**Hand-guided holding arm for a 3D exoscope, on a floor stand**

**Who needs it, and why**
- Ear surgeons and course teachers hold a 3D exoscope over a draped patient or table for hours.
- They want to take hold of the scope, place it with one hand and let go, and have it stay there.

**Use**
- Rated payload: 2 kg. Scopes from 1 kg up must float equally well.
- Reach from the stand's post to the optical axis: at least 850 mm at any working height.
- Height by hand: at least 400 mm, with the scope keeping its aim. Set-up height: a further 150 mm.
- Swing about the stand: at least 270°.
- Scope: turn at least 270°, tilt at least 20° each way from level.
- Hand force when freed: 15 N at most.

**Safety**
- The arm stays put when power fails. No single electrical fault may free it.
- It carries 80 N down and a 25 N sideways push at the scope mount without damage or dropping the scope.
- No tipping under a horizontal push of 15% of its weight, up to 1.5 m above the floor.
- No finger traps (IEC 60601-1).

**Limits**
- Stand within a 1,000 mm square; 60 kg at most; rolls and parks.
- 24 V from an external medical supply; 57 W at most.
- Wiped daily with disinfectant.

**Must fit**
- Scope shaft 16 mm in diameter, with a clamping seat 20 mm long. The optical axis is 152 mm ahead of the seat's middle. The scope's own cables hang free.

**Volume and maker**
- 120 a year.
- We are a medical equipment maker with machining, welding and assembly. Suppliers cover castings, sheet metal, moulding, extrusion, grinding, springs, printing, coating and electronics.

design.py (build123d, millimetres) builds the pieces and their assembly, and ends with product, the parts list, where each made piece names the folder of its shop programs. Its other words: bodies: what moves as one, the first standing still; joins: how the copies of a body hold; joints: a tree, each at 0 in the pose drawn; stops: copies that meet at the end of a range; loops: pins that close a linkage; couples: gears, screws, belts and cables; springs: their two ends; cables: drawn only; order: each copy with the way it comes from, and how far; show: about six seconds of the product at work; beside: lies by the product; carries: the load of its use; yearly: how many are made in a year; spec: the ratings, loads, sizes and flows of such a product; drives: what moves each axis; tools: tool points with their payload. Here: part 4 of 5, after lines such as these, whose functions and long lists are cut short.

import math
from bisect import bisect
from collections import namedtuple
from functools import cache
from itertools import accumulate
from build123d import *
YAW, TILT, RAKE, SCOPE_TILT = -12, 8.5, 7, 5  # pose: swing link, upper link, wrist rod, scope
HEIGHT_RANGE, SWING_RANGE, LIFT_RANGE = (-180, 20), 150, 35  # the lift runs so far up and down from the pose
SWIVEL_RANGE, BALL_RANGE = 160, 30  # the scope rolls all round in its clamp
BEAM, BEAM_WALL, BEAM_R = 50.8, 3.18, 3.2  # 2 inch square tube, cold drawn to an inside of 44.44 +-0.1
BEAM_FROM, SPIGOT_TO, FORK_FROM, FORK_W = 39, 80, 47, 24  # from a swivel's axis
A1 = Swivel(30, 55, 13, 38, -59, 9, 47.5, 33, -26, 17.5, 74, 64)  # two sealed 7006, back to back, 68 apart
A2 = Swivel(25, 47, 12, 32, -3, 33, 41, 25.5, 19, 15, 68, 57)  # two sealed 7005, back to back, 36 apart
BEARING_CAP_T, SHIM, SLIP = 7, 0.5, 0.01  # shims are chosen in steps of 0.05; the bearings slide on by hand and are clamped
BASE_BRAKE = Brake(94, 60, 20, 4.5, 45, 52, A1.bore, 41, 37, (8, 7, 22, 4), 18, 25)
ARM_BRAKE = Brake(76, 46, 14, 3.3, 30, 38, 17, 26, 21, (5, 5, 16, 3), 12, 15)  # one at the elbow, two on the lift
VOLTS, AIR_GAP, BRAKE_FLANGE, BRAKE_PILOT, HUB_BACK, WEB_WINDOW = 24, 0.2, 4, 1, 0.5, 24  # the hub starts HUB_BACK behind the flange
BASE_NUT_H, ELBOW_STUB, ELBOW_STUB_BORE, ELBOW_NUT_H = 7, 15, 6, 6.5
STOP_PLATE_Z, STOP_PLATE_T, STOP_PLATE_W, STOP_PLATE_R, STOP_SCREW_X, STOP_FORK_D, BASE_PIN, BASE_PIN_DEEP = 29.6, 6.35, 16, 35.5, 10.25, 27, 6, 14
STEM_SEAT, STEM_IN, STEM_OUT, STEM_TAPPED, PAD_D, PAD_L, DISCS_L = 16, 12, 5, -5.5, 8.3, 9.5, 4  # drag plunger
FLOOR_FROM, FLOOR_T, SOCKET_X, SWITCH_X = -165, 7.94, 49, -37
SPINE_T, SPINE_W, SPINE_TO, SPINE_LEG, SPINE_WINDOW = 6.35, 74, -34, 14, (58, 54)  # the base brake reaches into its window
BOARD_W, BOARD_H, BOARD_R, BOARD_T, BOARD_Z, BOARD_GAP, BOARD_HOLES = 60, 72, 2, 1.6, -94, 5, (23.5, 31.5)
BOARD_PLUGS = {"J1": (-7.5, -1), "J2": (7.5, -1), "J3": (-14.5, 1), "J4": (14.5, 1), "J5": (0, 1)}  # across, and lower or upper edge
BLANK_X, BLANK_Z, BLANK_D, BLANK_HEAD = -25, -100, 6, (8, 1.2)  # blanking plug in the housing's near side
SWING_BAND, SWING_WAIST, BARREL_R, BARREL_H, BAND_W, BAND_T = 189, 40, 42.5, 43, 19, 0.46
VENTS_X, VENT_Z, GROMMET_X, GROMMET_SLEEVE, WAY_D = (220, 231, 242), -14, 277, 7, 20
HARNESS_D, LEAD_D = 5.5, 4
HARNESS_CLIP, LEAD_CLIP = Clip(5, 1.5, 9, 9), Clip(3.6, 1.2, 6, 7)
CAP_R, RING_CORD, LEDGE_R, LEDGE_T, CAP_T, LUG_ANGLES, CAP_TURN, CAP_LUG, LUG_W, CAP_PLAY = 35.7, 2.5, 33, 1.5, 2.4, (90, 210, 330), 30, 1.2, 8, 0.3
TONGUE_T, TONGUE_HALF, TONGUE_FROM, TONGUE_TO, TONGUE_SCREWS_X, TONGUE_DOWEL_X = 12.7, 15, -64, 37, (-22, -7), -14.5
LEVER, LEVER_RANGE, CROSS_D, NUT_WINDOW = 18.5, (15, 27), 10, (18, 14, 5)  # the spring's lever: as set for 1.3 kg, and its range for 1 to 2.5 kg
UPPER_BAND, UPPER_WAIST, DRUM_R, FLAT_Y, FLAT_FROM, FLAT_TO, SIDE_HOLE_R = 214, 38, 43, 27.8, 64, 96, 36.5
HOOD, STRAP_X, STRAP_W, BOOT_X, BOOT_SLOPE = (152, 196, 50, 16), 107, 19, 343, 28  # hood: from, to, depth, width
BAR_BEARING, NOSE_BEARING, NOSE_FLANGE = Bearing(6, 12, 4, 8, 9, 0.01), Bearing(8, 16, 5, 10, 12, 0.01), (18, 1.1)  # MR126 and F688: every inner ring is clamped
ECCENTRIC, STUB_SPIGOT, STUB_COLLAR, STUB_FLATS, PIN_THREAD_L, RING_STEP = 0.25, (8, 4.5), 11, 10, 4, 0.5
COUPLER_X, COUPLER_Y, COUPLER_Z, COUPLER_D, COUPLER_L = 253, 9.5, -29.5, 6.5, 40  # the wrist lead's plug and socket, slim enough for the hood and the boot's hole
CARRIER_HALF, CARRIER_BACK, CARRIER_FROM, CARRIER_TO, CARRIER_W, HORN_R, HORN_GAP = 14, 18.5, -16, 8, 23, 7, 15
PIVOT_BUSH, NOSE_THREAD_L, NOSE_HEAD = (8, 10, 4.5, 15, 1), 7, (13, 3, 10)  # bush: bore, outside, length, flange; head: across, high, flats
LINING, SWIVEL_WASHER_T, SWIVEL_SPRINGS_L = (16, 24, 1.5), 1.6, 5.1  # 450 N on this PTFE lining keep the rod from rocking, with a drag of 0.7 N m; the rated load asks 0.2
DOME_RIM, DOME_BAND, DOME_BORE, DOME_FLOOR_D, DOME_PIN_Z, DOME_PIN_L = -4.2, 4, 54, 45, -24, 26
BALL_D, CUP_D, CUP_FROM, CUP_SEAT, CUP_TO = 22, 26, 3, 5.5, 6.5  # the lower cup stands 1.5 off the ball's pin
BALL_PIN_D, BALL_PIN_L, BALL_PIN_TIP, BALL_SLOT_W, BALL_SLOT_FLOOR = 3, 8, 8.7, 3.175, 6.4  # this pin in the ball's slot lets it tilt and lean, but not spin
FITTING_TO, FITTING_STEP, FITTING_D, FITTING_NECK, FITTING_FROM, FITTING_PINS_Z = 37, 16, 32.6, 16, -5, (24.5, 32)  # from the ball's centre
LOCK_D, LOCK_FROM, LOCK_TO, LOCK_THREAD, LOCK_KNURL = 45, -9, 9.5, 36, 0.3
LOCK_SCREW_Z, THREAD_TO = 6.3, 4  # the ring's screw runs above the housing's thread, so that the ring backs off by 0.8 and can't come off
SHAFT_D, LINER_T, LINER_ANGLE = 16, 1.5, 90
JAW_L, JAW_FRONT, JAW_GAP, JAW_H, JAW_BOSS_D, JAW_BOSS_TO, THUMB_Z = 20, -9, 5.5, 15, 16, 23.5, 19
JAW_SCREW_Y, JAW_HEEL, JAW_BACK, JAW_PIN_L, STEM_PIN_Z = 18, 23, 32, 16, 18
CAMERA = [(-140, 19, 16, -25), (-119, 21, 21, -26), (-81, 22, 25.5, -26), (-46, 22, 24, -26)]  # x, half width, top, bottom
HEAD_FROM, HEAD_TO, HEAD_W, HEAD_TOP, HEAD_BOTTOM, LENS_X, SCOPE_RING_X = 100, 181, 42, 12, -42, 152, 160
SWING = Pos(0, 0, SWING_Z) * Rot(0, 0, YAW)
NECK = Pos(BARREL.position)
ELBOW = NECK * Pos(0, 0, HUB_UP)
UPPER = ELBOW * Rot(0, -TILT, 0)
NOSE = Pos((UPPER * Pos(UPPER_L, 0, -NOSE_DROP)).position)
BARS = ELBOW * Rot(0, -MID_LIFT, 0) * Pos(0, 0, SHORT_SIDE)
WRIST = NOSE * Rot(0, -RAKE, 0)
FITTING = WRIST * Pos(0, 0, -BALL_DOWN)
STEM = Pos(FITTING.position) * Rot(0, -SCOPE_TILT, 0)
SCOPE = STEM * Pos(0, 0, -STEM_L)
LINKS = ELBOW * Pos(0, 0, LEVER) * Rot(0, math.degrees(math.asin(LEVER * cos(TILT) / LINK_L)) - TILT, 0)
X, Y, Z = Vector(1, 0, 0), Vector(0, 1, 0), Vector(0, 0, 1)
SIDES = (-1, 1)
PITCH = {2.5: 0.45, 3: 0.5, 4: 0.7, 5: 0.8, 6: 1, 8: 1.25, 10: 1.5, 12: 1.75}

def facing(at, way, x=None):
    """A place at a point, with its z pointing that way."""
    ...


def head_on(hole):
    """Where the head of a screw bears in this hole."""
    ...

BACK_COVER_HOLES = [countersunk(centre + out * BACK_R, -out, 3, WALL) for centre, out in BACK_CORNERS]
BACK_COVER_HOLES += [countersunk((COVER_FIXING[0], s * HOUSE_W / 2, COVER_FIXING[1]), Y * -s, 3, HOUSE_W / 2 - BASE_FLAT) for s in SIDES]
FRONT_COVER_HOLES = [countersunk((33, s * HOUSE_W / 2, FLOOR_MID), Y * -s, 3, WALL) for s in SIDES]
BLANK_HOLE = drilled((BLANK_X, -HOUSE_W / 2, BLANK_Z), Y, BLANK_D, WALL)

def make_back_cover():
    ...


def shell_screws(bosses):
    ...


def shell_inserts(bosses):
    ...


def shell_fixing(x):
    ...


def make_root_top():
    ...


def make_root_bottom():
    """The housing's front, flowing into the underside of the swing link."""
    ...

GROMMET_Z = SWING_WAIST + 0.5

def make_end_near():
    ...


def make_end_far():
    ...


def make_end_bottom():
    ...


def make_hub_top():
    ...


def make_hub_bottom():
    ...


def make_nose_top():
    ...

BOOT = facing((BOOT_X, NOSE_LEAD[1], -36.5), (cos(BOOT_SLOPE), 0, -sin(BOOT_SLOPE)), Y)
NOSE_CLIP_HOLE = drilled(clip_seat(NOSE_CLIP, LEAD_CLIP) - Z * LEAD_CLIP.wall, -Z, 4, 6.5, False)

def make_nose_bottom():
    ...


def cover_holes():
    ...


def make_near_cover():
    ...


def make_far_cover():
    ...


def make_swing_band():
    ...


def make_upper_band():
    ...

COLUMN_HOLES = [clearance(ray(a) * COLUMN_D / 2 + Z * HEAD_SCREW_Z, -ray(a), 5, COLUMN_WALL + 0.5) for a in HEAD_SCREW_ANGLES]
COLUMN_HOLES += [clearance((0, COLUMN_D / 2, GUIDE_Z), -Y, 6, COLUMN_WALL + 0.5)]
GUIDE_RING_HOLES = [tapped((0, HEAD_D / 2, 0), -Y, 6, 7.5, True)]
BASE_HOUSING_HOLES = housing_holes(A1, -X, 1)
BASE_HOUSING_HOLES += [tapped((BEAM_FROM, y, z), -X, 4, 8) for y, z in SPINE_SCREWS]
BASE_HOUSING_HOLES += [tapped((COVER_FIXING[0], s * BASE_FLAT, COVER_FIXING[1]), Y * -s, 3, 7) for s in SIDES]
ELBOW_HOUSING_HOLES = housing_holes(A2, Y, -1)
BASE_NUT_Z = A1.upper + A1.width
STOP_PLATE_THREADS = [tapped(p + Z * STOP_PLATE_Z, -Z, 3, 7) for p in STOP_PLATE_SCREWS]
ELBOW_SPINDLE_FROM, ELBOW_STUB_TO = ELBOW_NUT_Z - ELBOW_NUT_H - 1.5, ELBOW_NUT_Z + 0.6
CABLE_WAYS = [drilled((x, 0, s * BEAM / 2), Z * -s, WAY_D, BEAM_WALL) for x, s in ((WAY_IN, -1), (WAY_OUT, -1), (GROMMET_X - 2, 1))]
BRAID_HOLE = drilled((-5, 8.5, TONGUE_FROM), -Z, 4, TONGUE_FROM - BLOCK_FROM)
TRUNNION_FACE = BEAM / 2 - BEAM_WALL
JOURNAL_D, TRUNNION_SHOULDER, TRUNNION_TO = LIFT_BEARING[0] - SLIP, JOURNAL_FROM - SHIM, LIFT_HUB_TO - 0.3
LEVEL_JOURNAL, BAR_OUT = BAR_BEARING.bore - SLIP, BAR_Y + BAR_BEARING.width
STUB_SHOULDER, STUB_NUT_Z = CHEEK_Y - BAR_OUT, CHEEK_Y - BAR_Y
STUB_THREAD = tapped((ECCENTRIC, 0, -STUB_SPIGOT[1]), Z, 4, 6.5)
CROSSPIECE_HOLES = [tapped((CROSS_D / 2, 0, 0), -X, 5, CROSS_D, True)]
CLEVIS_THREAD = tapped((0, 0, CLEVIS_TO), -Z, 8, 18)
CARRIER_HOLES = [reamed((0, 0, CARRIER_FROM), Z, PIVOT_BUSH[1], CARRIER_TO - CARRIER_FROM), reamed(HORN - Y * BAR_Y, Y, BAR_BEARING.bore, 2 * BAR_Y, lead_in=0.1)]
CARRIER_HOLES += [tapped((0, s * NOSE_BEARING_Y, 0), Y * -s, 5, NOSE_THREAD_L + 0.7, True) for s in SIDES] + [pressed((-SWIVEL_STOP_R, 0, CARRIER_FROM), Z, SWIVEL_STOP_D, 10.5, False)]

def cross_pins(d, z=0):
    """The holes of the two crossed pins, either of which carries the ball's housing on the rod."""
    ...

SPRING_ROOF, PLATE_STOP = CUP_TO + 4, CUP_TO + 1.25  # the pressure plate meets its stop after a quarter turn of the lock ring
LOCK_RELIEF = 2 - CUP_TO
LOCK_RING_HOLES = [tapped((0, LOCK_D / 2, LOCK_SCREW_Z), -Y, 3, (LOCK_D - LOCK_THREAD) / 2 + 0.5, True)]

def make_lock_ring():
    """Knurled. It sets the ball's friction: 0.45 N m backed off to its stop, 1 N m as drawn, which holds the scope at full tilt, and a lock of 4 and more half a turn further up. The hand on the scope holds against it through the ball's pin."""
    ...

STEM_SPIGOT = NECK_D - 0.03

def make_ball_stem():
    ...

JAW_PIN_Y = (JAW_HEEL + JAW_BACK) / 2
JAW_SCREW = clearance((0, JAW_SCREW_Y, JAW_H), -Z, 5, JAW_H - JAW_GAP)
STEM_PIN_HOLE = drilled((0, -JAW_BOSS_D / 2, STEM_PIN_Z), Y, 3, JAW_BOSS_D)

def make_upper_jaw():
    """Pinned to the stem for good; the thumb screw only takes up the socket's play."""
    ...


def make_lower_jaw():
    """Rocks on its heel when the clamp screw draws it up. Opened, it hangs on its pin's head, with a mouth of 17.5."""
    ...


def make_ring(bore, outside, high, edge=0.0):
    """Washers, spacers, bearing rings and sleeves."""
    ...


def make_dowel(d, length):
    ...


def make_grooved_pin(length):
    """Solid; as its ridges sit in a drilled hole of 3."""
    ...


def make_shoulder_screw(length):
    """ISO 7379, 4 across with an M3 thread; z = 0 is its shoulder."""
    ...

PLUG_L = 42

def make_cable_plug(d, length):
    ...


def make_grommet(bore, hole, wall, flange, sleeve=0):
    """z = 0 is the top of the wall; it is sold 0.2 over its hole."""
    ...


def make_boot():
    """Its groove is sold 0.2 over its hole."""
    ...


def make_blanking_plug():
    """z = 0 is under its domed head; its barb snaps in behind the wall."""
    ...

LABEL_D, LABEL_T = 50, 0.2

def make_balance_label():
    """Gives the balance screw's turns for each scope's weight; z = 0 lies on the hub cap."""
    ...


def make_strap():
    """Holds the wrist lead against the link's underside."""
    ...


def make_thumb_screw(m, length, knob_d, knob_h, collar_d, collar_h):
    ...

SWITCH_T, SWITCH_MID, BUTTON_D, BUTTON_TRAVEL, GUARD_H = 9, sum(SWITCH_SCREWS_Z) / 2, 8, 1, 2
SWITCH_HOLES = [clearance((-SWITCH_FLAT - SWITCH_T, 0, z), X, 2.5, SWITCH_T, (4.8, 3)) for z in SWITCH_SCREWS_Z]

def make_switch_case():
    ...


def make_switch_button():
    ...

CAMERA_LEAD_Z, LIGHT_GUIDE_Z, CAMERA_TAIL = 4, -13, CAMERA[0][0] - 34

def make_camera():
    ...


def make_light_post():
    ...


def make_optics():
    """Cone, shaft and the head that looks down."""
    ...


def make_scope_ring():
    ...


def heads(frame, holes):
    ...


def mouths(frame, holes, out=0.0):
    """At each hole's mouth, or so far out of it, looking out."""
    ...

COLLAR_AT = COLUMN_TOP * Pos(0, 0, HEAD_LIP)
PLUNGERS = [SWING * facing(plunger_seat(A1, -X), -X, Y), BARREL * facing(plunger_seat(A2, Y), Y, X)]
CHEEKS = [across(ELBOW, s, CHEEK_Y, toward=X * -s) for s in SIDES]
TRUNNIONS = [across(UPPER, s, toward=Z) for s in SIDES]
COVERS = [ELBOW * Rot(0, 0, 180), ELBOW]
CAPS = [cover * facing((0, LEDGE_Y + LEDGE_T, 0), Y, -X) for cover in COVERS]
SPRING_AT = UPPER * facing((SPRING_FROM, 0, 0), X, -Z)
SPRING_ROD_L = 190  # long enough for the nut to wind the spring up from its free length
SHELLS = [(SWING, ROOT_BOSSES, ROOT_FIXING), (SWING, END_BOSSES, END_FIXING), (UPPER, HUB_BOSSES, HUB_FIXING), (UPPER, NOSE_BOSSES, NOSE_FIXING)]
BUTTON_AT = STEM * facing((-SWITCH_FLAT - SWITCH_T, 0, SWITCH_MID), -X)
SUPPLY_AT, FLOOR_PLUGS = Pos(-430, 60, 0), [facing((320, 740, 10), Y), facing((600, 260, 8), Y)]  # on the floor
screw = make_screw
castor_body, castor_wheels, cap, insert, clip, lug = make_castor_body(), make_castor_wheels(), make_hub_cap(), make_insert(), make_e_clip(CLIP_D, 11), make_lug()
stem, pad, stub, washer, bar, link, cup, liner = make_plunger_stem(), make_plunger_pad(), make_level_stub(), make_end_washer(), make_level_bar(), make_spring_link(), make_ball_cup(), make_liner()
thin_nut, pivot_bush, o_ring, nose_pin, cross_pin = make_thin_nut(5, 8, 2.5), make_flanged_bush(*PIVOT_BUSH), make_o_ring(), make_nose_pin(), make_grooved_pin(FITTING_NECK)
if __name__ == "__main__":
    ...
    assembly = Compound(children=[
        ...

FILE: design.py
        *[FITTING * facing(h.at, h.along) * cross_pin for h in cross_pins(FITTING_NECK)],  # Housing pin
        FITTING * facing(X * -BALL_PIN_TIP, -X) * make_dowel(BALL_PIN_D, BALL_PIN_L),  # Ball pin-1
        FITTING * Pos(0, 0, CUP_TO + 1) * make_ring(19, 24, SPRING_ROOF - CUP_TO - 1),  # Ball spring-1
        FITTING * Pos(0, 0, CUP_TO) * make_ring(19, 26, 1),  # Pressure plate-1
        *[FITTING * facing((0, 0, 0), Z * s) * cup for s in (1, -1)],  # Ball cup
        FITTING * make_lock_ring(),  # Lock ring-1
        FITTING * head_on(LOCK_RING_HOLES[0]) * screw("ISO7380 M3x6"),  # Ring screw-1
        STEM * make_ball_stem(),  # Ball stem-1
        STEM * make_switch_case(),  # Release switch-1
        BUTTON_AT * make_switch_button(),  # Release button-1
        *[at * screw("ISO4762 M2.5x10") for at in heads(STEM, SWITCH_HOLES)],  # Switch screw
        SCOPE * make_upper_jaw(),  # Upper jaw-1
        SCOPE * make_lower_jaw(),  # Lower jaw-1
        SCOPE * facing(STEM_PIN_HOLE.at, Y) * make_grooved_pin(JAW_BOSS_D),  # Stem pin-1
        SCOPE * Pos(0, JAW_PIN_Y, JAW_GAP) * make_shoulder_screw(JAW_PIN_L),  # Jaw pin-1
        *[SCOPE * Rot(turn - LINER_ANGLE / 2, 0, 0) * Rot(0, 0, 90) * liner for turn in (180, 0)],  # Liner
        SCOPE * head_on(JAW_SCREW) * make_thumb_screw(5, 30, 16, 18, 9, 11.5),  # Clamp screw-1
        SCOPE * facing((-STEM_SPIGOT / 2 - 8, 0, THUMB_Z), -X) * make_thumb_screw(4, 8, 12, 12, 8, 2),  # Thumb screw-1
        SCOPE * make_optics(),  # Scope-1
        SCOPE * make_camera(),  # Scope camera-1
        SCOPE * Pos(SCOPE_RING_X, 0, HEAD_TOP) * make_scope_ring(),  # Scope ring-1
        SCOPE * facing((CAMERA[0][0], 0, LIGHT_GUIDE_Z), -X) * make_light_post(),  # Scope light post-1
        FLOOR_PLUGS[0] * make_cable_plug(20, 60),  # Camera plug-1
        FLOOR_PLUGS[1] * make_cable_plug(16, 70),  # Light plug-1
        SWING * make_back_cover(),  # Back cover-1
        SWING * head_on(BLANK_HOLE) * make_blanking_plug(),  # Blanking plug-1
        SWING * make_root_top(),  # Root top shell-1
        SWING * make_root_bottom(),  # Root bottom shell-1
        SWING * make_end_near(),  # End near shell-1
        SWING * make_end_far(),  # End far shell-1
        SWING * make_end_bottom(),  # End bottom shell-1
        UPPER * make_hub_top(),  # Hub top shell-1
        UPPER * make_hub_bottom(),  # Hub bottom shell-1
        UPPER * make_nose_top(),  # Nose top shell-1
        UPPER * make_nose_bottom(),  # Nose bottom shell-1
        *[at * insert for frame, bosses, _ in SHELLS for at in mouths(frame, shell_inserts(bosses))],  # Shell insert
        UPPER * head_on(NOSE_CLIP_HOLE) * insert,  # Clip insert-1
        *[at * screw("ISO4762 M3x12") for frame, bosses, _ in SHELLS for at in heads(frame, shell_screws(bosses))],  # Shell screw
        *[frame * head_on(shell_fixing(x)) * screw("ISO4762 M3x6") for frame, _, x in SHELLS],  # Shell fixing
        *[at * screw("ISO10642 M3x20") for at in heads(SWING, BACK_COVER_HOLES[2:])],  # Back cover screw
        *[at * screw("ISO10642 M3x8") for at in heads(SWING, BACK_COVER_HOLES[:2] + FRONT_COVER_HOLES) + heads(COVERS[0], cover_holes()) + heads(COVERS[1], cover_holes())],  # Cover screw
        COVERS[0] * make_near_cover(),  # Near elbow cover-1
        COVERS[1] * make_far_cover(),  # Far elbow cover-1
        *[at * cap for at in CAPS],  # Hub cap
        CAPS[0] * Pos(0, 0, CAP_T) * make_balance_label(),  # Balance label-1
        *[at * Pos(0, 0, RING_CORD / 2) * o_ring for at in CAPS],  # Cap seal
        SWING * Pos(SWING_BAND, 0, 0) * Rot(0, 0, 90) * make_swing_band(),  # Swing band-1
        UPPER * Pos(UPPER_BAND, 0, 0) * Rot(0, 0, 90) * make_upper_band(),  # Upper band-1
        UPPER * Pos(STRAP_X, 0, 0) * make_strap(),  # Cable strap-1
        SWING * Pos(GROMMET_X, 0, GROMMET_Z) * make_grommet(HARNESS_CLIP.bore, 9.5, 3.5, 14, GROMMET_SLEEVE),  # Grommet-1
        *[at * make_grommet(WAY_D - 4, WAY_D, BEAM_WALL, WAY_D + 3) for at in mouths(SWING, CABLE_WAYS)],  # Beam grommet
        ELBOW * Pos(BRAID_HOLE.at) * Pos(0, 0, -6) * make_ring(2, BRAID_HOLE.d + 0.3, 6),  # Braid sleeve-1
        UPPER * BOOT * make_boot(),  # Lead boot-1
        UPPER * facing((COUPLER_X, COUPLER_Y, COUPLER_Z), X) * make_dowel(COUPLER_D, COUPLER_L),  # Wrist connector-1
    ])


# ================================================================ product
def copies(name, last=1, first=1):
    return [f"{name}-{k}" for k in range(first, last + 1)]


def one(*names):
    return [f"{name}-1" for name in names]


def at(frame, x=0.0, y=0.0, z=0.0):
    return [round(v, 3) for v in (frame * Pos(x, y, z)).position]


def way(frame, x, y, z):
    return [round(v, 5) for v in (frame * Pos(x, y, z)).position - frame.position]


def made(name, material, finish, **more):
    return {name: {"folder": name.lower().replace(" ", "_"), "material": material, "finish": finish, **more}}


def bought(name, what, finish=None, grams=None, **more):
    return {name: {"bought": what, **({"finish": finish} if finish else {}), **({"grams": grams} if grams else {}), **more}}


def thread(male, d, pitch, z0, z1):
    return {"male": male, "d": d, "pitch": pitch, "from": [0, 0, z0], "to": [0, 0, z1]}


def threads(holes):
    return [{"male": False, "d": h.d, "pitch": h.pitch, "from": list(h.at), "to": list(h.at + h.along * h.depth)} for h in holes if h.kind == "tap"]


def put(names, frame, direction, travel):
    return {"put": [names] if isinstance(names, str) else names, "from": way(frame, *direction), "travel": travel}


def steer(name, frame, *moves):
    return {"put": [name], "path": [way(frame, *move) for move in moves]}


def group(name, first, *steps):
    return {"group": name, "steps": [{"put": [first]}, *steps]}


def from_sides(name, each, frame, travel, first=1):
    """So many copies from the near side, then as many from the far side."""
    return [put(copies(name, first + (k + 1) * each - 1, first + k * each), frame, (0, s, 0), travel) for k, s in enumerate(SIDES)]


def driven(name, places, travel, first=1):
    """Screws that each go in along their own axis."""
    return [put(f"{name}-{first + k}", place, UP, travel) for k, place in enumerate(places)]


def bearing(name, k):
    return [f"{name} inner-{k}", f"{name} outer-{k}"]


def plunger(k):
    """What goes into the plunger's stem, once the spindle is in."""
    return [put(f"{name}-{k}", PLUNGERS[k - 1], UP, 30) for name in ("Plunger pad", "Plunger springs", "Drag screw")]


def bearing_stack(axis, k, travel):
    """Bearings, spacers, cap and the plunger's stem, into their housing."""
    return [
        put(bearing(f"{axis} bearing", 2), SWING, DOWN, travel), put(f"{axis} spacer-1", SWING, DOWN, travel), put(f"Plunger stem-{k}", PLUNGERS[k - 1], UP, 30), put(f"{axis} inner spacer-1", SWING, DOWN, travel),
        put(bearing(f"{axis} bearing", 1), SWING, DOWN, 30), put(f"{axis} cap shim-1", SWING, DOWN, 25), put(f"{axis} cap-1", SWING, DOWN, 25), put(copies("Cap screw", 4 * k, 4 * k - 3), SWING, DOWN, 25),
    ]


def shell_top(name, frame, first, last):
    return [group(name, f"{name} top shell-1", put(copies("Shell insert", last, first), frame, DOWN, 10)), put(f"@{name}", frame, UP, 60)]


def bar_group(k):
    """A levelling bar with its bearings and its stub."""
    frame, name = CHEEKS[k - 1], f"bar {k}"
    return [
        group(name, f"Level bar-{k}", *(put(bearing("Bar bearing", n), frame, UP, 8) for n in (2 * k - 1, 2 * k)), put(f"Level stub-{k}", frame, UP, 12), put(f"Stub nut-{k}", frame, DOWN, 8)),
        put(f"@{name}", BARS, BACK, 450),
    ]


def cheek_group(k):
    frame, name = CHEEKS[k - 1], f"cheek {k}"
    return [
        group(name, CHEEK_COPIES[k - 1], put(bearing("Lift bearing", k), frame, UP, 15), put(copies("Buffer pin", 2 * k, 2 * k - 1), frame, DOWN, 15),
              put(copies("Buffer", 2 * k, 2 * k - 1), frame, DOWN, 12), put(copies("Cheek dowel", 2 * k, 2 * k - 1), frame, DOWN, 15)),
        put(f"Lift shim-{k}", frame, UP, 30), put(f"@{name}", frame, UP, 45), put(copies("Cheek screw", 3 * k, 3 * k - 2), frame, UP, 25),
    ]


def lift_brake(k):
    frame = CHEEKS[k - 1]
    return [
        put(f"Lift shim-{k + 2}", frame, UP, 25), steer(f"Lift key-{k}", TRUNNIONS[k - 1], (3.5, 0, 0), (0, 0, 25)), put([f"Lift brake magnet-{k}", f"Lift brake armature-{k}"], frame, UP, 25),
        put(copies("Brake screw", 4 * k + 8, 4 * k + 5), frame, UP, 30), put(f"End washer-{k}", frame, UP, 12), put(f"End screw-{k}", frame, UP, 20),
    ]


def cable(d, finish, *points):
    """Each point: body, frame, place and, if it is led there, heading."""
    spots = [Vector(at(frame, *p)) for _, frame, p, *_ in points]
    through = []
    for k, (body, frame, _, *heading) in enumerate(points):
        before, after = spots[k] - spots[max(k - 1, 0)], spots[min(k + 1, len(spots) - 1)] - spots[k]
        run = Vector(way(frame, *heading[0])) if heading else sum((v.normalized() / v.length for v in (before, after) if v.length), Vector())
        through.append([body, list(spots[k]), [round(v, 4) for v in run.normalized()]])
    return {"d": d, "finish": finish, "through": through}


def along(body, frame, *points):
    return [(body, frame, p[:3], p[3]) if len(p) == 4 else (body, frame, p) for p in points]


def clipped(body, place, clip, sense):
    """A cable's straight run through a P-clip."""
    return along(body, place, *((0, s * sense * clip.wide / 2, 0, (0, sense, 0)) for s in SIDES))


def plug_mouth(name, heading):
    y, edge = BOARD_PLUGS[name]
    return BEAM_FROM + SPINE_T + BOARD_GAP + BOARD_T + 2.5, y, BOARD_Z + edge * (BOARD_H / 2 - 1), heading


WORLD, UP, DOWN, AHEAD, BACK = Location(), (0, 0, 1), (0, 0, -1), (1, 0, 0), (-1, 0, 0)
ALUMINIUM, STAINLESS, TURNING_STAINLESS, HARD_STAINLESS, ALLOY_STEEL, ACETAL, BRONZE = "aluminium 6061-T6", "stainless steel 304", "stainless steel 303", "stainless steel 420", "alloy steel 42CrMo4", "acetal (POM)", "phosphor bronze"
WHITE, BLACK, RUBBER = "#eceef0 paint", "black anodised", "black rubber"
CHEEK_COPIES = one("Near cheek", "Far cheek")
BASE_BRAKE_NAME, ARM_BRAKE_NAME = (f"permanent-magnet power-off brake {b.outside} x {b.height + b.disc:g}, inner flange, bore {b.shaft}, {VOLTS} V {b.watts} W, {b.torque} N m" for b in (BASE_BRAKE, ARM_BRAKE))
BASE_BEARING_NAME, ELBOW_BEARING_NAME = (f"sealed angular contact ball bearing {size}-2RS, ground for pairing, {s.bore} x {s.outside} x {s.width}" for size, s in ((7006, A1), (7005, A2)))
CASTOR_NAME, SCOPE_NAME, SWITCH_NAME = "twin-wheel castor 75 with total lock, M12 stem, 80 kg", "3D exoscope, 90 degrees, with its camera cable and light guide", "guarded push-button switch with a potted lead, two normally open gold-plated contacts, momentary, 4 N, 30 V 0.5 A, IP67"
BAR_BEARING_NAME, NOSE_BEARING_NAME = (f"stainless {kind}-2Z, {b.bore} x {b.outside} x {b.width}" for kind, b in (("ball bearing MR126", BAR_BEARING), ("flanged ball bearing F688", NOSE_BEARING)))
STRUT_NAME = "gas strut 8/19, stroke 220, 130 N, with eye and tapped end"
SCREWS = {
    "Flange bolt": "ISO4762 M8x25", "Head screw": "ISO7380 M5x10", "Guide screw": "ISO7380 M6x16", "Strut screw": "ISO4762 M6x35", "Strut pin": "ISO2338 8x36", "Collar screw": "ISO7380 M3x16", "Pinch screw": "ISO4762 M4x25", "Glide screw": "ISO7380 M4x8",
    "Socket screw": "ISO7380 M6x10", "Stop plate screw": "ISO4762 M3x12", "Brake screw": "ISO4762 M4x10", "Cap screw": "ISO10642 M4x16", "Drag screw": "ISO4026 M10x8", "Spine screw": "ISO4762 M4x12", "Board screw": "ISO7380 M3x12",
    "Floor screw": "ISO10642 M3x16", "Beam screw": "ISO7380 M5x12", "Neck screw": "ISO10642 M5x16", "Tongue screw": "ISO4762 M6x20", "Balance screw": "ISO7380 M5x40", "Cheek screw": "ISO10642 M5x20",
    "Trunnion screw": "ISO7380 M4x8", "End screw": "ISO10642 M6x16", "Connector screw": "ISO7380 M3x6", "Bonding screw": "ISO7380 M3x5", "Seat screw": "ISO7380 M5x10", "Yoke screw": "ISO7380 M4x10",
    "Switch screw": "ISO4762 M2.5x10", "Shell screw": "ISO4762 M3x12", "Shell fixing": "ISO4762 M3x6", "Back cover screw": "ISO10642 M3x20", "Cover screw": "ISO10642 M3x8",
    "Tongue dowel": "ISO2338 4x12", "Cheek dowel": "ISO2338 5x16", "Buffer pin": "ISO2338 6x16", "Stub screw": "ISO10642 M4x10", "Clip screw": "ISO7380 M3x6",
    "Ring screw": "ISO7380 M3x6", "Safety clip": "DIN6799 4", "Link clip": "DIN6799 5", "Stub nut": "ISO4035 M5", "Level nut": "ISO4035 M5", "Shell insert": "INSERT M3x6", "Clip insert": "INSERT M3x6",
    "Balance nut": "ISO7040 M5", "Swivel nut": "ISO7040 M6", "Spring nut": "ISO7040 M8", "Swivel washer": "ISO7089 M6", "Spring washer": "ISO7089 M8",
    "Spring rod": f"ROD M8x{SPRING_ROD_L}", "Lift bearing inner": "BEARING 6903", "Lift bearing outer": "BEARING 6903", "Power switch": "SWITCH rocker",
}
WIPED = {"Flange bolt", "Shell fixing", *(f"{name} screw" for name in ("Head", "Guide", "Collar", "Pinch", "Floor", "Neck", "Switch", "Ring", "Shell", "Back cover", "Cover"))}  # disinfectant reaches these, so they are A2 stainless
PIECES = [
    made("Foot", "mild steel S235", WHITE), made("Column flange", "mild steel S235", WHITE), made("Column", "mild steel S235", WHITE),
    made("Column head", ALUMINIUM, "dark grey anodised"), made("Collar", TURNING_STAINLESS, "blackened steel"), made("Post", STAINLESS, "blackened steel"), made("Glide", ACETAL, "white plastic"), made("Guide ring", ALLOY_STEEL, "blackened steel", threads=threads(GUIDE_RING_HOLES)),
    made("Base spindle", ALLOY_STEEL, "blackened steel", threads=[thread(True, A1.bore, 1.5, BASE_NUT_Z + 0.5, STOP_PLATE_Z + 1), *threads(STOP_PLATE_THREADS)]),
    made("Elbow spindle", TURNING_STAINLESS, "blackened steel", threads=[thread(True, ELBOW_STUB, 1, ELBOW_SPINDLE_FROM, ELBOW_STUB_TO - 2)]),
    made("Base housing", ALUMINIUM, "aluminium", threads=threads(BASE_HOUSING_HOLES)), made("Elbow housing", ALUMINIUM, BLACK, threads=threads(ELBOW_HOUSING_HOLES)),
    *(made(f"{axis} {name}", ALLOY_STEEL, "blackened steel") for axis in ("Base", "Elbow") for name in ("spacer", "inner spacer", "sleeve")),
    made("Base cap", ALUMINIUM, "aluminium"), made("Elbow cap", ALUMINIUM, "aluminium"), made("Stop plate", ALUMINIUM, "aluminium"),
    made("Plunger stem", TURNING_STAINLESS, "stainless steel", threads=[thread(True, 14, 1, -STEM_IN, -2), thread(False, 10, 1.5, STEM_TAPPED, STEM_OUT)]), made("Plunger pad", BRONZE, "bronze"),
    made("Spine", ALUMINIUM, "aluminium"), made("Floor plate", ALUMINIUM, "aluminium"), made("Board", "FR4", "green plastic"),
    made("Swing beam", ALUMINIUM, "aluminium"), made("Upper beam", ALUMINIUM, "aluminium"),
    made("Elbow block", ALUMINIUM, WHITE), made("Tongue", "aluminium 7075-T6", "aluminium"), made("Near cheek", ALUMINIUM, WHITE), made("Far cheek", ALUMINIUM, WHITE), made("Crosspiece", BRONZE, "bronze", threads=threads(CROSSPIECE_HOLES)),
    made("Brake trunnion", TURNING_STAINLESS, "stainless steel"), made("End washer", ALLOY_STEEL, "blackened steel"),
    made("Level stub", TURNING_STAINLESS, "stainless steel", threads=[thread(True, 5, PITCH[5], STUB_NUT_Z + 0.4, STUB_NUT_Z + PIN_THREAD_L), *threads([STUB_THREAD])]),
    made("Level pin", TURNING_STAINLESS, "stainless steel", threads=[thread(True, 5, PITCH[5], s * (BAR_OUT + 0.4), s * (BAR_OUT + PIN_THREAD_L)) for s in SIDES]), made("Level bar", STAINLESS, "stainless steel"),
    made("Spring seat", ALUMINIUM, "aluminium"), made("Guide sleeve", ACETAL, "white plastic"), made("Balance spring", "spring steel", "steel"), made("Spring cap", ACETAL, "white plastic"),
    made("Clevis", TURNING_STAINLESS, "stainless steel", threads=threads([CLEVIS_THREAD])), made("Clevis pin", BRONZE, "bronze"), made("Spring link", STAINLESS, "stainless steel"),
    made("Nose yoke", ALUMINIUM, BLACK), made("Carrier", "aluminium 7075-T6", BLACK, threads=threads(CARRIER_HOLES)),
    made("Nose pin", HARD_STAINLESS, "stainless steel", threads=[thread(True, 5, PITCH[5], -NOSE_THREAD_L, -1)]),
    made("Wrist rod", HARD_STAINLESS, "blackened steel"), made("Dome", ALUMINIUM, BLACK),
    made("Ball housing", TURNING_STAINLESS, "blackened steel", threads=[thread(True, LOCK_THREAD, 1, FITTING_FROM, THREAD_TO)]),
    made("Lock ring", ALUMINIUM, BLACK, threads=[thread(False, LOCK_THREAD, 1, LOCK_RELIEF, LOCK_TO), *threads(LOCK_RING_HOLES)]),
    made("Ball cup", ACETAL, "black plastic"), made("Ball stem", HARD_STAINLESS, "blackened steel"),
    made("Upper jaw", ALUMINIUM, BLACK), made("Lower jaw", ALUMINIUM, BLACK), made("Liner", "rubber EPDM", RUBBER),
    *(made(name, "PA12", WHITE) for name in ("Back cover", "Near elbow cover", "Far elbow cover", "Hub cap", "End near shell", "End far shell", "End bottom shell", *(f"{link} {half} shell" for link in ("Root", "Hub", "Nose") for half in ("top", "bottom")))),
    *(made(name, "stainless spring steel 301", "chrome", flexible=True) for name in ("Swing band", "Upper band")),
    *(bought(name, what, "stainless steel", material=STAINLESS) if name in WIPED else bought(name, what) for name, what in SCREWS.items()),
    bought("Castor", CASTOR_NAME, "light grey plastic", 260, threads=[thread(True, 12, 1.75, 0, 22)]), bought("Castor wheels", CASTOR_NAME, "dark grey plastic", 190),
    bought("Strut", STRUT_NAME, "black paint", 190), bought("Strut rod", STRUT_NAME, "chrome", 100, threads=[thread(False, 6, 1, 0, 12)]),
    bought("Base bearing inner", BASE_BEARING_NAME, "steel", 40), bought("Base bearing outer", BASE_BEARING_NAME, "steel", 75),
    bought("Elbow bearing inner", ELBOW_BEARING_NAME, "steel", 27), bought("Elbow bearing outer", ELBOW_BEARING_NAME, "steel", 50),
    bought("Bar bearing inner", BAR_BEARING_NAME, "stainless steel", 0.6), bought("Bar bearing outer", BAR_BEARING_NAME, "stainless steel", 1.1),
    bought("Nose bearing inner", NOSE_BEARING_NAME, "stainless steel", 1.1), bought("Nose bearing outer", NOSE_BEARING_NAME, "stainless steel", 3.4),
    bought("Base locknut", "shaft nut KM6, M30 x 1.5", "steel", 40, threads=[thread(False, A1.bore, 1.5, 0, BASE_NUT_H)]),
    bought("Elbow locknut", "self-locking shaft nut with a spring insert, M15 x 1", "steel", 12, threads=[thread(False, ELBOW_STUB, 1, 0, ELBOW_NUT_H)]),
    bought("Base brake magnet", BASE_BRAKE_NAME, "zinc steel", 620), bought("Base brake armature", BASE_BRAKE_NAME, "blackened steel", 290),
    *(entry for axis in ("Elbow", "Lift") for entry in (bought(f"{axis} brake magnet", ARM_BRAKE_NAME, "zinc steel", 320), bought(f"{axis} brake armature", ARM_BRAKE_NAME, "blackened steel", 135))),
    *(bought(f"{name} key", "parallel key DIN 6885 {} x {} x {}".format(*b.key), "steel", material="steel C45") for name, b in (("Base", BASE_BRAKE), ("Elbow", ARM_BRAKE), ("Lift", ARM_BRAKE))),
    *(bought(name, f"steel shim {b.shaft} x {b.shim} x {SHIM}, of a set from 0.1 to 1", "steel", material="steel C45") for name, b in (("Base gap shim", BASE_BRAKE), ("Elbow gap shim", ARM_BRAKE), ("Lift shim", ARM_BRAKE))),
    *(bought(f"{axis} cap shim", f"shim washer DIN 988 {s.outside - 10} x {s.outside} x {SHIM}, of a set from 0.1 to 1", "steel", material="steel C45") for axis, s in (("Base", A1), ("Elbow", A2))),
    bought("Plunger springs", "disc springs DIN 2093 8 x 4.2 x 0.4, eight in series, 4.8 free", "steel", 1, material="spring steel"),
    bought("Ball spring", "nested wave spring 24 x 19, three turns, 4.4 free, 120 N at 3", "stainless steel", 3, material="stainless spring steel 301"), bought("Pressure plate", "shim washer DIN 988 19 x 26 x 1, A2", "stainless steel", 2, material=STAINLESS),
    bought("Swivel lining", "dry thrust washer {} x {} x {}, PTFE face on a stainless back".format(*LINING), "dark grey plastic", material=STAINLESS),
    bought("Jaw pin", f"shoulder screw ISO 7379 4 x {JAW_PIN_L}, M3", "stainless steel", 3, threads=[thread(True, 3, PITCH[3], -7, 0)]),
    *(bought(name, f"hardened dowel pin ISO 8734 {size}", "steel", material="bearing steel 100Cr6") for name, size in (("Base stop pin", "6 x 22"), ("Elbow stop pin", "5 x 10"), ("Swivel stop", "4 x 14"))),
    bought("Ball pin", f"hardened stainless dowel pin ISO 8734 {BALL_PIN_D} x {BALL_PIN_L}, C1", "stainless steel", material=HARD_STAINLESS),
    *(bought(name, f"solid grooved pin ISO 8740 3 x {length}, stainless A1", "stainless steel", material=TURNING_STAINLESS) for name, length in (("Dome pin", DOME_PIN_L), ("Housing pin", FITTING_NECK), ("Stem pin", JAW_BOSS_D))),
    bought("Swivel spring", "disc springs DIN 2093 12.5 x 6.2 x 0.7, six in series, 6 free, 450 N at 5.1", "blackened steel", 3, material="spring steel"), bought("Spring shim", "shim washer DIN 988 22 x 32 x 1", "steel", 3),
    bought("Swivel bush", "flanged polymer plain bearing 8 x 10 x 5.5", "black plastic", material=ACETAL), bought("Level spacer", f"stainless spacer 6.2 x {BAR_BEARING.ring} x {HORN_GAP}", "stainless steel", material=STAINLESS),
    bought("Buffer", "polyurethane sleeve 6 x 10 x 6.5, 90 Shore A", RUBBER, material="TPU"), bought("Board spacer", "nylon spacer 3.2 x 6 x 5", "white plastic", material="PA6"),
    bought("Bonding lug", "crimp ring lug M3", "copper", material="copper"), bought("Elbow connector", "junction block with four keyed sockets and their plugs, 6, 4, 2 and 2 poles, 3 A", "black plastic", 5),
    bought("Wrist connector", "keyed cable plug and socket M5, 4 poles, 1 A", "black plastic", 4),
    bought("Supply socket", "keyed panel socket M16, 3 pins, 7 A", "chrome", 12, threads=[thread(True, 16, 1, -8, 0), thread(True, 16, 1, 2, 9)]),
    bought("Supply plug", "keyed cable plug M16 with coupling ring, 3 pins, 7 A", "black plastic", 25, threads=[thread(False, 16, 1, 2.5, 9)]),
    bought("Supply unit", "medical power supply 24 V 90 W", "black plastic", 450),
    bought("Release switch", SWITCH_NAME, "white plastic", 7), bought("Release button", SWITCH_NAME, "light grey plastic", 1),
    bought("Clamp screw", "knurled thumb screw M5 x 30, high type, black stainless A2", "blackened steel", 20, material=STAINLESS, threads=[thread(True, 5, 0.8, -30, 0)]),
    bought("Thumb screw", "knurled thumb screw M4 x 8, plastic knob on a stainless stud", "black plastic", 4, threads=[thread(True, 4, 0.7, -8, 0)]),
    bought("Scope", SCOPE_NAME, "stainless steel", 580), bought("Scope camera", SCOPE_NAME, "#2e2f31 plastic", 520), bought("Scope ring", SCOPE_NAME, "black plastic", 30), bought("Scope light post", SCOPE_NAME, "stainless steel", 20),
    bought("Camera plug", "camera cable plug", "black plastic", 30), bought("Light plug", "light guide plug", "stainless steel", 40),
    bought("Cap seal", "ORING 71x2.5", "#2a3f8f plastic"),
    bought("Balance label", f"laminated polyester label {LABEL_D} across, printed with the balance screw's turns for 1, 1.5 and 2 kg", "light grey plastic", 0.6),
    bought("Cable strap", "hook-and-loop cable strap 19 wide", "black fabric", 4, material="fabric", flexible=True),
    bought("Grommet", "slit rubber sleeve grommet 5 x 9.5 x 3.5", RUBBER, material="rubber"), bought("Beam grommet", "slit rubber grommet 16 x 20 x 3.2", RUBBER, material="rubber"),
    bought("Braid sleeve", "rubber cable sleeve 2 x 4.3 x 6", RUBBER, material="rubber"), bought("Lead boot", "rubber bend-relief grommet for 4 mm cable, hole 7, wall 3", RUBBER, material="rubber"),
    *(bought(name, f"rubber-lined stainless P-clip for {d} mm cable, {c.wide} wide, M3", RUBBER, grams) for name, d, c, grams in (("Harness clip", HARNESS_D, HARNESS_CLIP, 2), ("Lead clip", LEAD_D, LEAD_CLIP, 1))),
    bought("Blanking plug", f"domed snap-in blanking plug for a hole of {BLANK_D}", "white plastic", material="PA6", flexible=True),
]

BODIES = {
    "stand": one("Foot", "Column"),
    "post": one("Post", "Glide", "Strut", "Strut pin", "Base spindle", "Base key", "Base locknut", "Stop plate", "Base brake armature", "Base inner spacer", "Base sleeve", "Base gap shim") + copies("Glide screw", 2) + copies("Socket screw", 4) + copies("Base bearing inner", 2) + copies("Stop plate screw", 2),
    "swing link": one("Base housing", "Base stop pin", "Base spacer", "Base brake magnet", "Spine", "Board", "Floor plate", "Supply socket", "Supply plug", "Power switch", "Swing beam", "Elbow housing", "Elbow spacer", "Elbow brake magnet",
                      "Base cap", "Base cap shim", "Elbow cap", "Elbow cap shim", "Bonding lug", "Bonding screw", "Back cover", "Root top shell", "Root bottom shell", "End near shell", "End far shell", "End bottom shell", "Swing band", "Grommet", "Harness clip", "Clip screw", "Blanking plug")
    + [c for name in ("Base bearing outer", "Elbow bearing outer", "Plunger stem", "Plunger pad", "Plunger springs", "Drag screw", "Floor screw", "Shell fixing", "Back cover screw") for c in copies(name, 2)]
    + [c for name in ("Spine screw", "Board spacer", "Board screw", "Cover screw") for c in copies(name, 4)] + copies("Beam grommet", 3) + copies("Brake screw", 8) + copies("Cap screw", 8) + copies("Beam screw", 16) + copies("Shell insert", 10) + copies("Shell screw", 10),
    "elbow": one("Elbow spindle", "Elbow key", "Elbow locknut", "Elbow inner spacer", "Elbow sleeve", "Elbow gap shim", "Elbow stop pin", "Elbow brake armature", "Elbow block", "Braid sleeve", "Tongue", "Tongue dowel", "Near cheek", "Far cheek", "Lead clip", "Elbow connector", "Connector screw", "Near elbow cover", "Far elbow cover", "Balance label")
    + [c for name in ("Elbow bearing inner", "Tongue screw", "Level stub", "Stub screw", "Stub nut", "Lift bearing outer", "Lift brake magnet", "Hub cap", "Cap seal") for c in copies(name, 2)] + copies("Bar bearing inner", 4)[::2] + ["Harness clip-2"] + copies("Clip screw", 3, 2)
    + [c for name in ("Neck screw", "Cheek dowel", "Buffer pin", "Buffer") for c in copies(name, 4)] + copies("Cheek screw", 6) + copies("Brake screw", 16, 9) + copies("Cover screw", 8, 5) + copies("Bonding lug", 3, 2) + copies("Bonding screw", 3, 2),
    "balance screw": one("Balance screw", "Balance nut"),
    "crosspiece": one("Crosspiece") + copies("Link clip", 2),

    "upper link": one("Upper beam", "Spring seat", "Guide sleeve", "Spring shim", "Balance spring", "Nose yoke", "Hub top shell", "Hub bottom shell", "Nose top shell", "Nose bottom shell", "Upper band", "Cable strap", "Lead boot", "Wrist connector", "Clip insert")
    + [c for name in ("Brake trunnion", "Lift key", "Lift brake armature", "Lift bearing inner", "End washer", "End screw", "Nose bearing outer") for c in copies(name, 2)] + copies("Lift shim", 4) + copies("Trunnion screw", 8) + copies("Yoke screw", 8) + copies("Seat screw", 4)
    + copies("Shell insert", 18, 11) + copies("Shell screw", 18, 11) + copies("Shell fixing", 4, 3) + ["Bonding lug-4", "Bonding screw-4", "Lead clip-2", "Clip screw-4"],
    "spring rod": one("Clevis", "Clevis pin", "Spring rod", "Spring cap", "Spring washer", "Spring nut") + ["Spring shim-2"] + copies("Link clip", 4, 3),
    "spring links": copies("Spring link", 2),
    "level bars": copies("Level bar", 2) + copies("Bar bearing outer", 4),
    "carrier": one("Carrier", "Level pin", "Level spacer", "Swivel stop", "Swivel lining") + [c for name in ("Nose pin", "Nose bearing inner", "Level nut", "Swivel bush") for c in copies(name, 2)] + copies("Bar bearing inner", 4)[1::2],
    "wrist rod": one("Wrist rod", "Dome", "Dome pin", "Swivel washer", "Swivel spring", "Swivel nut", "Safety clip", "Ball housing", "Ball pin", "Ball spring", "Pressure plate", "Lock ring", "Ring screw") + copies("Ball cup", 2) + copies("Housing pin", 2),
    "clamp": one("Ball stem", "Stem pin", "Release switch", "Upper jaw", "Lower jaw", "Jaw pin", "Clamp screw", "Thumb screw") + copies("Switch screw", 2) + copies("Liner", 2),
    "button": one("Release button"),
    "scope": one("Scope", "Scope camera", "Scope ring", "Scope light post"),
}

END_INSERTS = {"near": copies("Shell insert", 10, 5)[::2], "far": copies("Shell insert", 10, 5)[1::2]}
# The drag screws, the end screws, the nose pins, the stubs' screws, the parallelogram's nuts, the jaw pin, the ring screw, the spring rod, the base locknut and the castors' stems are set with threadlocker, which is not listed as a join
JOINS = [
    ["Column flange-1", "Column-1", "weld"], ["Power switch-1", "Floor plate-1", "snap"], ["Blanking plug-1", "Back cover-1", "snap"],
    *([f"Lift bearing outer-{k}", CHEEK_COPIES[k - 1], "press"] for k in (1, 2)),
    *([f"{name}-{k}", CHEEK_COPIES[(k - 1) // 2], "press"] for name in ("Cheek dowel", "Buffer pin") for k in (1, 2, 3, 4)),
    *([f"Buffer-{k}", f"Buffer pin-{k}", "glue"] for k in (1, 2, 3, 4)), *([f"Bar bearing outer-{k}", f"Level bar-{(k + 1) // 2}", "glue"] for k in (1, 2, 3, 4)),
    *([f"{name}-{k}", f"{host}-1", "press"] for name, host in (("Nose bearing outer", "Nose yoke"), ("Housing pin", "Wrist rod"), ("Swivel bush", "Carrier")) for k in (1, 2)),
    *([f"{name}-1", f"{host}-1", "press"] for name, host in (("Strut pin", "Post"), ("Base stop pin", "Base housing"), ("Elbow stop pin", "Elbow spindle"), ("Swivel stop", "Carrier"), ("Dome pin", "Wrist rod"), ("Ball pin", "Ball housing"),
                                                             ("Stem pin", "Ball stem"), ("Tongue dowel", "Elbow block"), ("Braid sleeve", "Elbow block"), ("Grommet", "End far shell"), ("Lead boot", "Nose bottom shell"), ("Clip insert", "Nose bottom shell"))),
    *([insert, f"{name} top shell-1", "press"] for name, first, last in (("Root", 1, 4), ("Hub", 11, 14), ("Nose", 15, 18)) for insert in copies("Shell insert", last, first)),  # the inserts are knurled and set hot
    *([insert, f"End {side} shell-1", "press"] for side, inserts in END_INSERTS.items() for insert in inserts),
    *([f"Cap seal-{k}", host, "press"] for k, cover in ((1, "Near"), (2, "Far")) for host in (f"Hub cap-{k}", f"{cover} elbow cover-1")),
    ["Swing band-1", "End bottom shell-1", "tie"], ["Upper band-1", "Nose bottom shell-1", "tie"],  # the bands are sprung round the shells, and grip by themselves
    ["Cable strap-1", "Hub top shell-1", "tie"], ["Wrist connector-1", "Nose bottom shell-1", "snap"],
    ["Liner-1", "Upper jaw-1", "glue"], ["Liner-2", "Lower jaw-1", "glue"], ["Swivel lining-1", "Carrier-1", "glue"], ["Balance label-1", "Hub cap-1", "glue"],
]

ACROSS = [0, -1, 0]
BALL_SWING = [s * (BALL_RANGE - RAKE + SCOPE_TILT) for s in SIDES]
BALL_PLAY = [s * round(math.degrees((BALL_SLOT_W - BALL_PIN_D) / BALL_D), 2) for s in SIDES]
JOINTS = [
    {"name": "height", "type": "slide", "on": "stand", "moves": "post", "at": at(COLLAR_AT), "axis": UP, "range": HEIGHT_RANGE, "holds_by": ["Collar-1", "Post-1"]},
    {"name": "base swing", "type": "hinge", "on": "post", "moves": "swing link", "at": at(SWING), "axis": UP, "range": [-SWING_RANGE - YAW, SWING_RANGE - YAW], "holds_by": one("Base brake magnet", "Base brake armature")},
    {"name": "elbow swing", "type": "hinge", "on": "swing link", "moves": "elbow", "at": at(NECK), "axis": UP, "range": [YAW - SWING_RANGE, YAW + SWING_RANGE], "holds_by": one("Elbow brake magnet", "Elbow brake armature")},
    {"name": "lift", "type": "hinge", "on": "elbow", "moves": "upper link", "at": at(ELBOW), "axis": ACROSS, "range": [-LIFT_RANGE, LIFT_RANGE], "holds_by": one("Lift brake magnet", "Lift brake armature")},
    {"name": "nose", "type": "hinge", "on": "upper link", "moves": "carrier", "at": at(NOSE), "axis": ACROSS},
    {"name": "level bars", "type": "hinge", "on": "elbow", "moves": "level bars", "at": at(BARS), "axis": ACROSS},
    {"name": "spring rod", "type": "slide", "on": "upper link", "moves": "spring rod", "at": at(SPRING_AT), "axis": way(UPPER, 1, 0, 0)},
    {"name": "spring links", "type": "hinge", "on": "crosspiece", "moves": "spring links", "at": at(LINKS), "axis": ACROSS},
    {"name": "balance", "type": "hinge", "on": "elbow", "moves": "balance screw", "at": at(ELBOW, z=TONGUE_TO), "axis": UP, "range": [(LEVER - lever) / PITCH[5] * 360 for lever in LEVER_RANGE[::-1]], "holds_by": ["Balance screw-1", "Crosspiece-1"]},
    {"name": "lever", "type": "slide", "on": "elbow", "moves": "crosspiece", "at": at(LINKS), "axis": UP, "range": [lever - LEVER for lever in LEVER_RANGE]},
    {"name": "wrist swivel", "type": "hinge", "on": "carrier", "moves": "wrist rod", "at": at(WRIST), "axis": way(WRIST, 0, 0, 1), "range": [-SWIVEL_RANGE, SWIVEL_RANGE], "holds_by": one("Swivel lining", "Dome")},
    {"name": "wrist ball", "type": "ball", "on": "wrist rod", "moves": "clamp", "at": at(STEM), "axis": way(FITTING, 0, 0, 1), "range": {"tilt": BALL_SWING, "lean": BALL_SWING, "turn": BALL_PLAY}, "holds_by": ["Ball cup-1", "Ball stem-1"]},
    {"name": "scope roll", "type": "hinge", "on": "clamp", "moves": "scope", "at": at(SCOPE), "axis": way(SCOPE, 1, 0, 0), "holds_by": ["Liner-2", "Scope-1"]},
    {"name": "release", "type": "slide", "on": "clamp", "moves": "button", "at": at(BUTTON_AT), "axis": way(STEM, 1, 0, 0), "range": [0, BUTTON_TRAVEL], "holds_by": "hand"},
]

STOPS = [
    {"joint": joint["name"], "at": end, "between": pair[k] if isinstance(pair[0], list) else pair}
    for joint in JOINTS
    for pair in [{
        "height": one("Guide screw", "Post"), "base swing": one("Base stop pin", "Stop plate"), "elbow swing": one("Elbow stop pin", "Elbow housing"),
        "lift": [["Upper beam-1", "Buffer-2"], ["Upper beam-1", "Buffer-1"]], "lever": one("Crosspiece", "Tongue"), "wrist swivel": one("Dome", "Swivel stop"),
    }.get(joint["name"])] if pair
    for k, end in enumerate(joint["range"])
]

UPPER_ARM = group(
    "upper arm", "Upper beam-1",
    *(steer(f"Brake trunnion-{k}", UPPER, (0, -s * (TRUNNION_TO - TRUNNION_FACE + 0.5), 0), (0, 0, 70)) for k, s in zip((1, 2), SIDES)), *from_sides("Trunnion screw", 4, UPPER, 12),
    put("Bonding lug-4", UPPER, UP, 60), put("Bonding screw-4", UPPER, UP, 60),
    # the balance goes together with synthetic PTFE grease: on the clevis's shank, the spring's guides, the cap's rim, the links' four eyes, the crosspiece and its screw
    group("spring unit", "Spring seat-1", put("Guide sleeve-1", UPPER, AHEAD, 20), put("Clevis-1", UPPER, BACK, 110), put("Clevis pin-1", UPPER, (0, 1, 0), 25), put("Spring rod-1", UPPER, AHEAD, 80),
          put("Spring shim-1", UPPER, AHEAD, 260), put("Balance spring-1", UPPER, AHEAD, 260), put("Spring shim-2", UPPER, AHEAD, 80), put("Spring cap-1", UPPER, AHEAD, 135), put("Spring washer-1", UPPER, AHEAD, 70), put("Spring nut-1", UPPER, AHEAD, 70)),
    # the seat is screwed tight while two gauge strips centre the spring's cap in the beam, clear of the levelling bars
    put("@spring unit", UPPER, AHEAD, 330), put(copies("Seat screw", 2), UPPER, DOWN, 14), put(copies("Seat screw", 4, 3), UPPER, UP, 14),
    group("tongue", "Tongue-1", put("Crosspiece-1", ELBOW, (0, 1, 0), 25), put("Balance nut-1", ELBOW, (0, 1, 0), 20), put("Balance screw-1", ELBOW, UP, 45),
          put("Bonding lug-3", ELBOW, (0, -1, 0), 10), put("Bonding screw-3", ELBOW, (0, -1, 0), 10)),
    put("@tongue", ELBOW, UP, 120), put("Bonding lug-2", ELBOW, (0, 1, 0), 10), put("Bonding screw-2", ELBOW, (0, 1, 0), 10),
    *(steer(f"Spring link-{k}", UPPER, (0, s * 5.6, 0), (0, 0, 60)) for k, s in zip((1, 2), SIDES)), put(copies("Link clip", 2), ELBOW, UP, 30), put(copies("Link clip", 4, 3), UPPER, UP, 50),
    group("block", "Elbow block-1", put("Tongue dowel-1", ELBOW, UP, 30), put("Braid sleeve-1", ELBOW, UP, 30)), put("@block", ELBOW, DOWN, 25), put(copies("Tongue screw", 2), ELBOW, DOWN, 32),
    group("elbow spindle", "Elbow spindle-1", put("Elbow stop pin-1", ELBOW, DOWN, 14)), put("@elbow spindle", ELBOW, DOWN, 15), put(copies("Neck screw", 4), ELBOW, DOWN, 25),
    *bar_group(1), *bar_group(2), *cheek_group(1), *cheek_group(2), put("Stub screw-1", CHEEKS[0], UP, 15), *lift_brake(1),
    # the spring goes in slack, and its nut is wound up here, through the beam's open end; the order shows it wound from the start
    group("yoke", "Nose yoke-1", put(bearing("Nose bearing", 1), UPPER, (0, 1, 0), 8), put(bearing("Nose bearing", 2), UPPER, (0, -1, 0), 8)), put("@yoke", UPPER, AHEAD, 80), put(copies("Yoke screw", 4), UPPER, DOWN, 14),
    group("carrier", "Carrier-1", put("Swivel bush-1", WRIST, DOWN, 12), put("Swivel bush-2", WRIST, UP, 40), put("Swivel lining-1", WRIST, DOWN, 8), put("Swivel stop-1", WRIST, DOWN, 16)),
    put("@carrier", UPPER, AHEAD, 60), *from_sides("Nose pin", 1, NOSE, 18),
    group("rod", "Wrist rod-1", put("Dome-1", WRIST, UP, 60), put("Dome pin-1", WRIST, AHEAD, 40)), put("@rod", WRIST, DOWN, 55),
    put("Swivel washer-1", WRIST, UP, 30), put("Swivel spring-1", WRIST, UP, 30), put("Swivel nut-1", WRIST, UP, 30), put("Safety clip-1", WRIST, BACK, 20),
    put("Level spacer-1", NOSE, UP, 20), put("Level pin-1", NOSE, (0, 1, 0), 55), *from_sides("Level nut", 1, NOSE, 10),
    # the yoke's lower screws are slack until here: with both stubs at mid-throw the pinned bars square it, and then all eight are tightened
    put(copies("Yoke screw", 8, 5), UPPER, UP, 14),
    # the far stub is turned to preload the bars, and its screw locks it
    put("Stub screw-2", CHEEKS[1], UP, 15), *lift_brake(2),
    *(put(names, CHEEKS[1], UP, 25) for names in ("Elbow connector-1", "Connector screw-1", ["Harness clip-2", "Lead clip-1"], copies("Clip screw", 3, 2))),
)

ORDER = [
    {"put": ["Foot-1"]},
    *(put([f"Castor-{k}", f"Castor wheels-{k}"], WORLD, DOWN, 30) for k in (1, 2, 3, 4)),
    group("column", "Column-1", put("Column flange-1", WORLD, DOWN, 30)), put("@column", WORLD, UP, 20), put(copies("Flange bolt", 6), WORLD, UP, 30),
    group("post", "Post-1", put("Glide-1", WORLD, DOWN, 30), put("Glide screw-1", WORLD, BACK, 15), put("Glide screw-2", WORLD, AHEAD, 15), put(one("Strut", "Strut rod"), WORLD, DOWN, 140), put("Strut pin-1", WORLD, AHEAD, 40)),
    put("@post", WORLD, UP, 630), put("Strut screw-1", WORLD, DOWN, 40), put("Guide ring-1", WORLD, UP, 545), put("Guide screw-1", WORLD, (0, 1, 0), 20),
    put("Column head-1", WORLD, UP, 380), *driven("Head screw", heads(WORLD, COLUMN_HOLES[:2]), 15), put("Collar-1", WORLD, UP, 335), put(copies("Collar screw", 4), WORLD, UP, 20), put("Pinch screw-1", WORLD, AHEAD, 35),
    group("base joint", "Base housing-1", *bearing_stack("Base", 1, 90), put("Base sleeve-1", SWING, DOWN, 12), put("Base gap shim-1", SWING, DOWN, 8),
          put(one("Base brake magnet", "Base brake armature"), SWING, DOWN, 15), put(copies("Brake screw", 4), SWING, DOWN, 40),
          group("base spindle", "Base spindle-1", put("Base key-1", WORLD, AHEAD, 15)), put("@base spindle", SWING, DOWN, 150), put("Base locknut-1", SWING, UP, 15),
          put("Base stop pin-1", WORLD, UP, 20), put("Stop plate-1", WORLD, UP, 12), put(copies("Stop plate screw", 2), WORLD, UP, 14), *plunger(1),
          put("Spine-1", SWING, AHEAD, 20), put(copies("Spine screw", 4), SWING, AHEAD, 20), put(copies("Board spacer", 4), SWING, AHEAD, 10), put("Board-1", SWING, AHEAD, 15), put(copies("Board screw", 4), SWING, AHEAD, 15),
          group("floor", "Floor plate-1", put("Supply socket-1", SWING, DOWN, 20), put("Power switch-1", SWING, DOWN, 22)), put("@floor", SWING, DOWN, 25), put(copies("Floor screw", 2), SWING, DOWN, 20)),
    put("@base joint", WORLD, UP, 80), *from_sides("Socket screw", 2, WORLD, 15),
    group("swing beam", "Swing beam-1", put(copies("Beam grommet", 2), SWING, DOWN, 8), put("Beam grommet-3", SWING, UP, 8), steer("Harness clip-1", SWING, (0, 0, 10), (110, 0, 0)), put("Clip screw-1", SWING, UP, 60)),
    put("@swing beam", SWING, AHEAD, 50), *from_sides("Beam screw", 4, SWING, 15), put("Bonding lug-1", SWING, DOWN, 10), put("Bonding screw-1", SWING, DOWN, 10),
    group("elbow joint", "Elbow housing-1", *bearing_stack("Elbow", 2, 70)),
    put("@elbow joint", SWING, AHEAD, 50), *from_sides("Beam screw", 4, SWING, 15, 9),
    UPPER_ARM, put("@upper arm", WORLD, UP, 100),
    put("Elbow sleeve-1", SWING, DOWN, 40), put("Elbow gap shim-1", SWING, DOWN, 35), steer("Elbow key-1", WORLD, (4, 0, 0), (0, 0, -30)),
    put(one("Elbow brake magnet", "Elbow brake armature"), SWING, DOWN, 30), put(copies("Brake screw", 8, 5), SWING, DOWN, 35), put("Elbow locknut-1", SWING, DOWN, 15), *plunger(2),
    put("End bottom shell-1", SWING, DOWN, 50), put("Shell fixing-2", SWING, DOWN, 25),
    group("end far", "End far shell-1", put(END_INSERTS["far"], SWING, DOWN, 10), put("Grommet-1", SWING, (0, -1, 0), 12)), put("@end far", SWING, (0, 1, 0), 55),
    group("end near", "End near shell-1", put(END_INSERTS["near"], SWING, DOWN, 10)), put("@end near", SWING, (0, -1, 0), 55), put(copies("Shell screw", 10, 5), SWING, DOWN, 50),
    steer("Root bottom shell-1", SWING, (0, 0, -175), (60, 0, 0)), put("Shell fixing-1", SWING, DOWN, 30), *shell_top("Root", SWING, 1, 4), put(copies("Shell screw", 4), SWING, DOWN, 50),
    put("Back cover-1", SWING, BACK, 80), put("Blanking plug-1", SWING, (0, -1, 0), 8), *from_sides("Back cover screw", 1, SWING, 15), *driven("Cover screw", heads(SWING, BACK_COVER_HOLES[:2] + FRONT_COVER_HOLES), 12),
    steer("Hub bottom shell-1", UPPER, (0, 0, -3), (85, 0, 0), (0, 0, -45)), put("Shell fixing-3", UPPER, DOWN, 25), *shell_top("Hub", UPPER, 11, 14), put(copies("Shell screw", 14, 11), UPPER, DOWN, 45),
    group("nose bottom", "Nose bottom shell-1", put("Lead boot-1", UPPER * BOOT, UP, 25), put(one("Wrist connector", "Clip insert"), UPPER, UP, 40), put("Lead clip-2", UPPER, UP, 40), put("Clip screw-4", UPPER, UP, 40)),
    put("@nose bottom", WRIST, DOWN, 170), put("Shell fixing-4", UPPER, DOWN, 25), *shell_top("Nose", UPPER, 15, 18), put(copies("Shell screw", 18, 15), UPPER, DOWN, 45),
    put("Near elbow cover-1", ELBOW, (0, -1, 0), 65), put("Far elbow cover-1", ELBOW, (0, 1, 0), 65), *driven("Cover screw", heads(COVERS[0], cover_holes()) + heads(COVERS[1], cover_holes()), 12, 5), *from_sides("Cap seal", 1, ELBOW, 8),
    *({**put(f"Hub cap-{k}", cap_at, UP, 10), "turn": {"at": at(cap_at), "axis": way(cap_at, *DOWN), "angle": CAP_TURN}} for k, cap_at in zip((1, 2), CAPS)),
    # the label is printed and stuck on last, once weights in the finished arm's clamp have given its turns; the order shows it with its cap
    put("Balance label-1", CAPS[0], UP, 10),
    {"put": one("Swing band", "Upper band"), "in_place": "opened"}, {"put": ["Cable strap-1"], "in_place": "wound"},
    group("ball joint", "Ball housing-1", put("Ball spring-1", FITTING, DOWN, 20), put("Pressure plate-1", FITTING, DOWN, 20), put("Ball cup-1", FITTING, DOWN, 20), put("Ball stem-1", FITTING, DOWN, 25), put("Ball pin-1", FITTING, BACK, 12),
          put("Ball cup-2", STEM, DOWN, 90), put("Lock ring-1", FITTING, DOWN, 95), put("Ring screw-1", FITTING, (0, 1, 0), 12), put(one("Release switch", "Release button"), STEM, BACK, 15), put(copies("Switch screw", 2), STEM, BACK, 20)),
    put("@ball joint", WRIST, DOWN, 25), put("Housing pin-1", WRIST, (0, -1, 0), 20), put("Housing pin-2", WRIST, AHEAD, 20),
    group("upper jaw", "Upper jaw-1", put("Liner-1", SCOPE, DOWN, 12)), put("@upper jaw", SCOPE, DOWN, 20), put("Stem pin-1", SCOPE, (0, -1, 0), 20), put("Thumb screw-1", SCOPE, BACK, 15), put(BODIES["scope"], SCOPE, DOWN, 60),
    group("lower jaw", "Lower jaw-1", put("Liner-2", SCOPE, UP, 20)), put("@lower jaw", SCOPE, DOWN, 30), put("Jaw pin-1", SCOPE, UP, 20), steer("Clamp screw-1", SCOPE, (0, 0, 31), (40, 0, 0)),
    put("Supply plug-1", SWING, DOWN, 15), put(one("Supply unit", "Camera plug", "Light plug"), WORLD, UP, 40),
]

PLUG_END = (SOCKET_X, 0, FLOOR_FROM - PLUG_L)
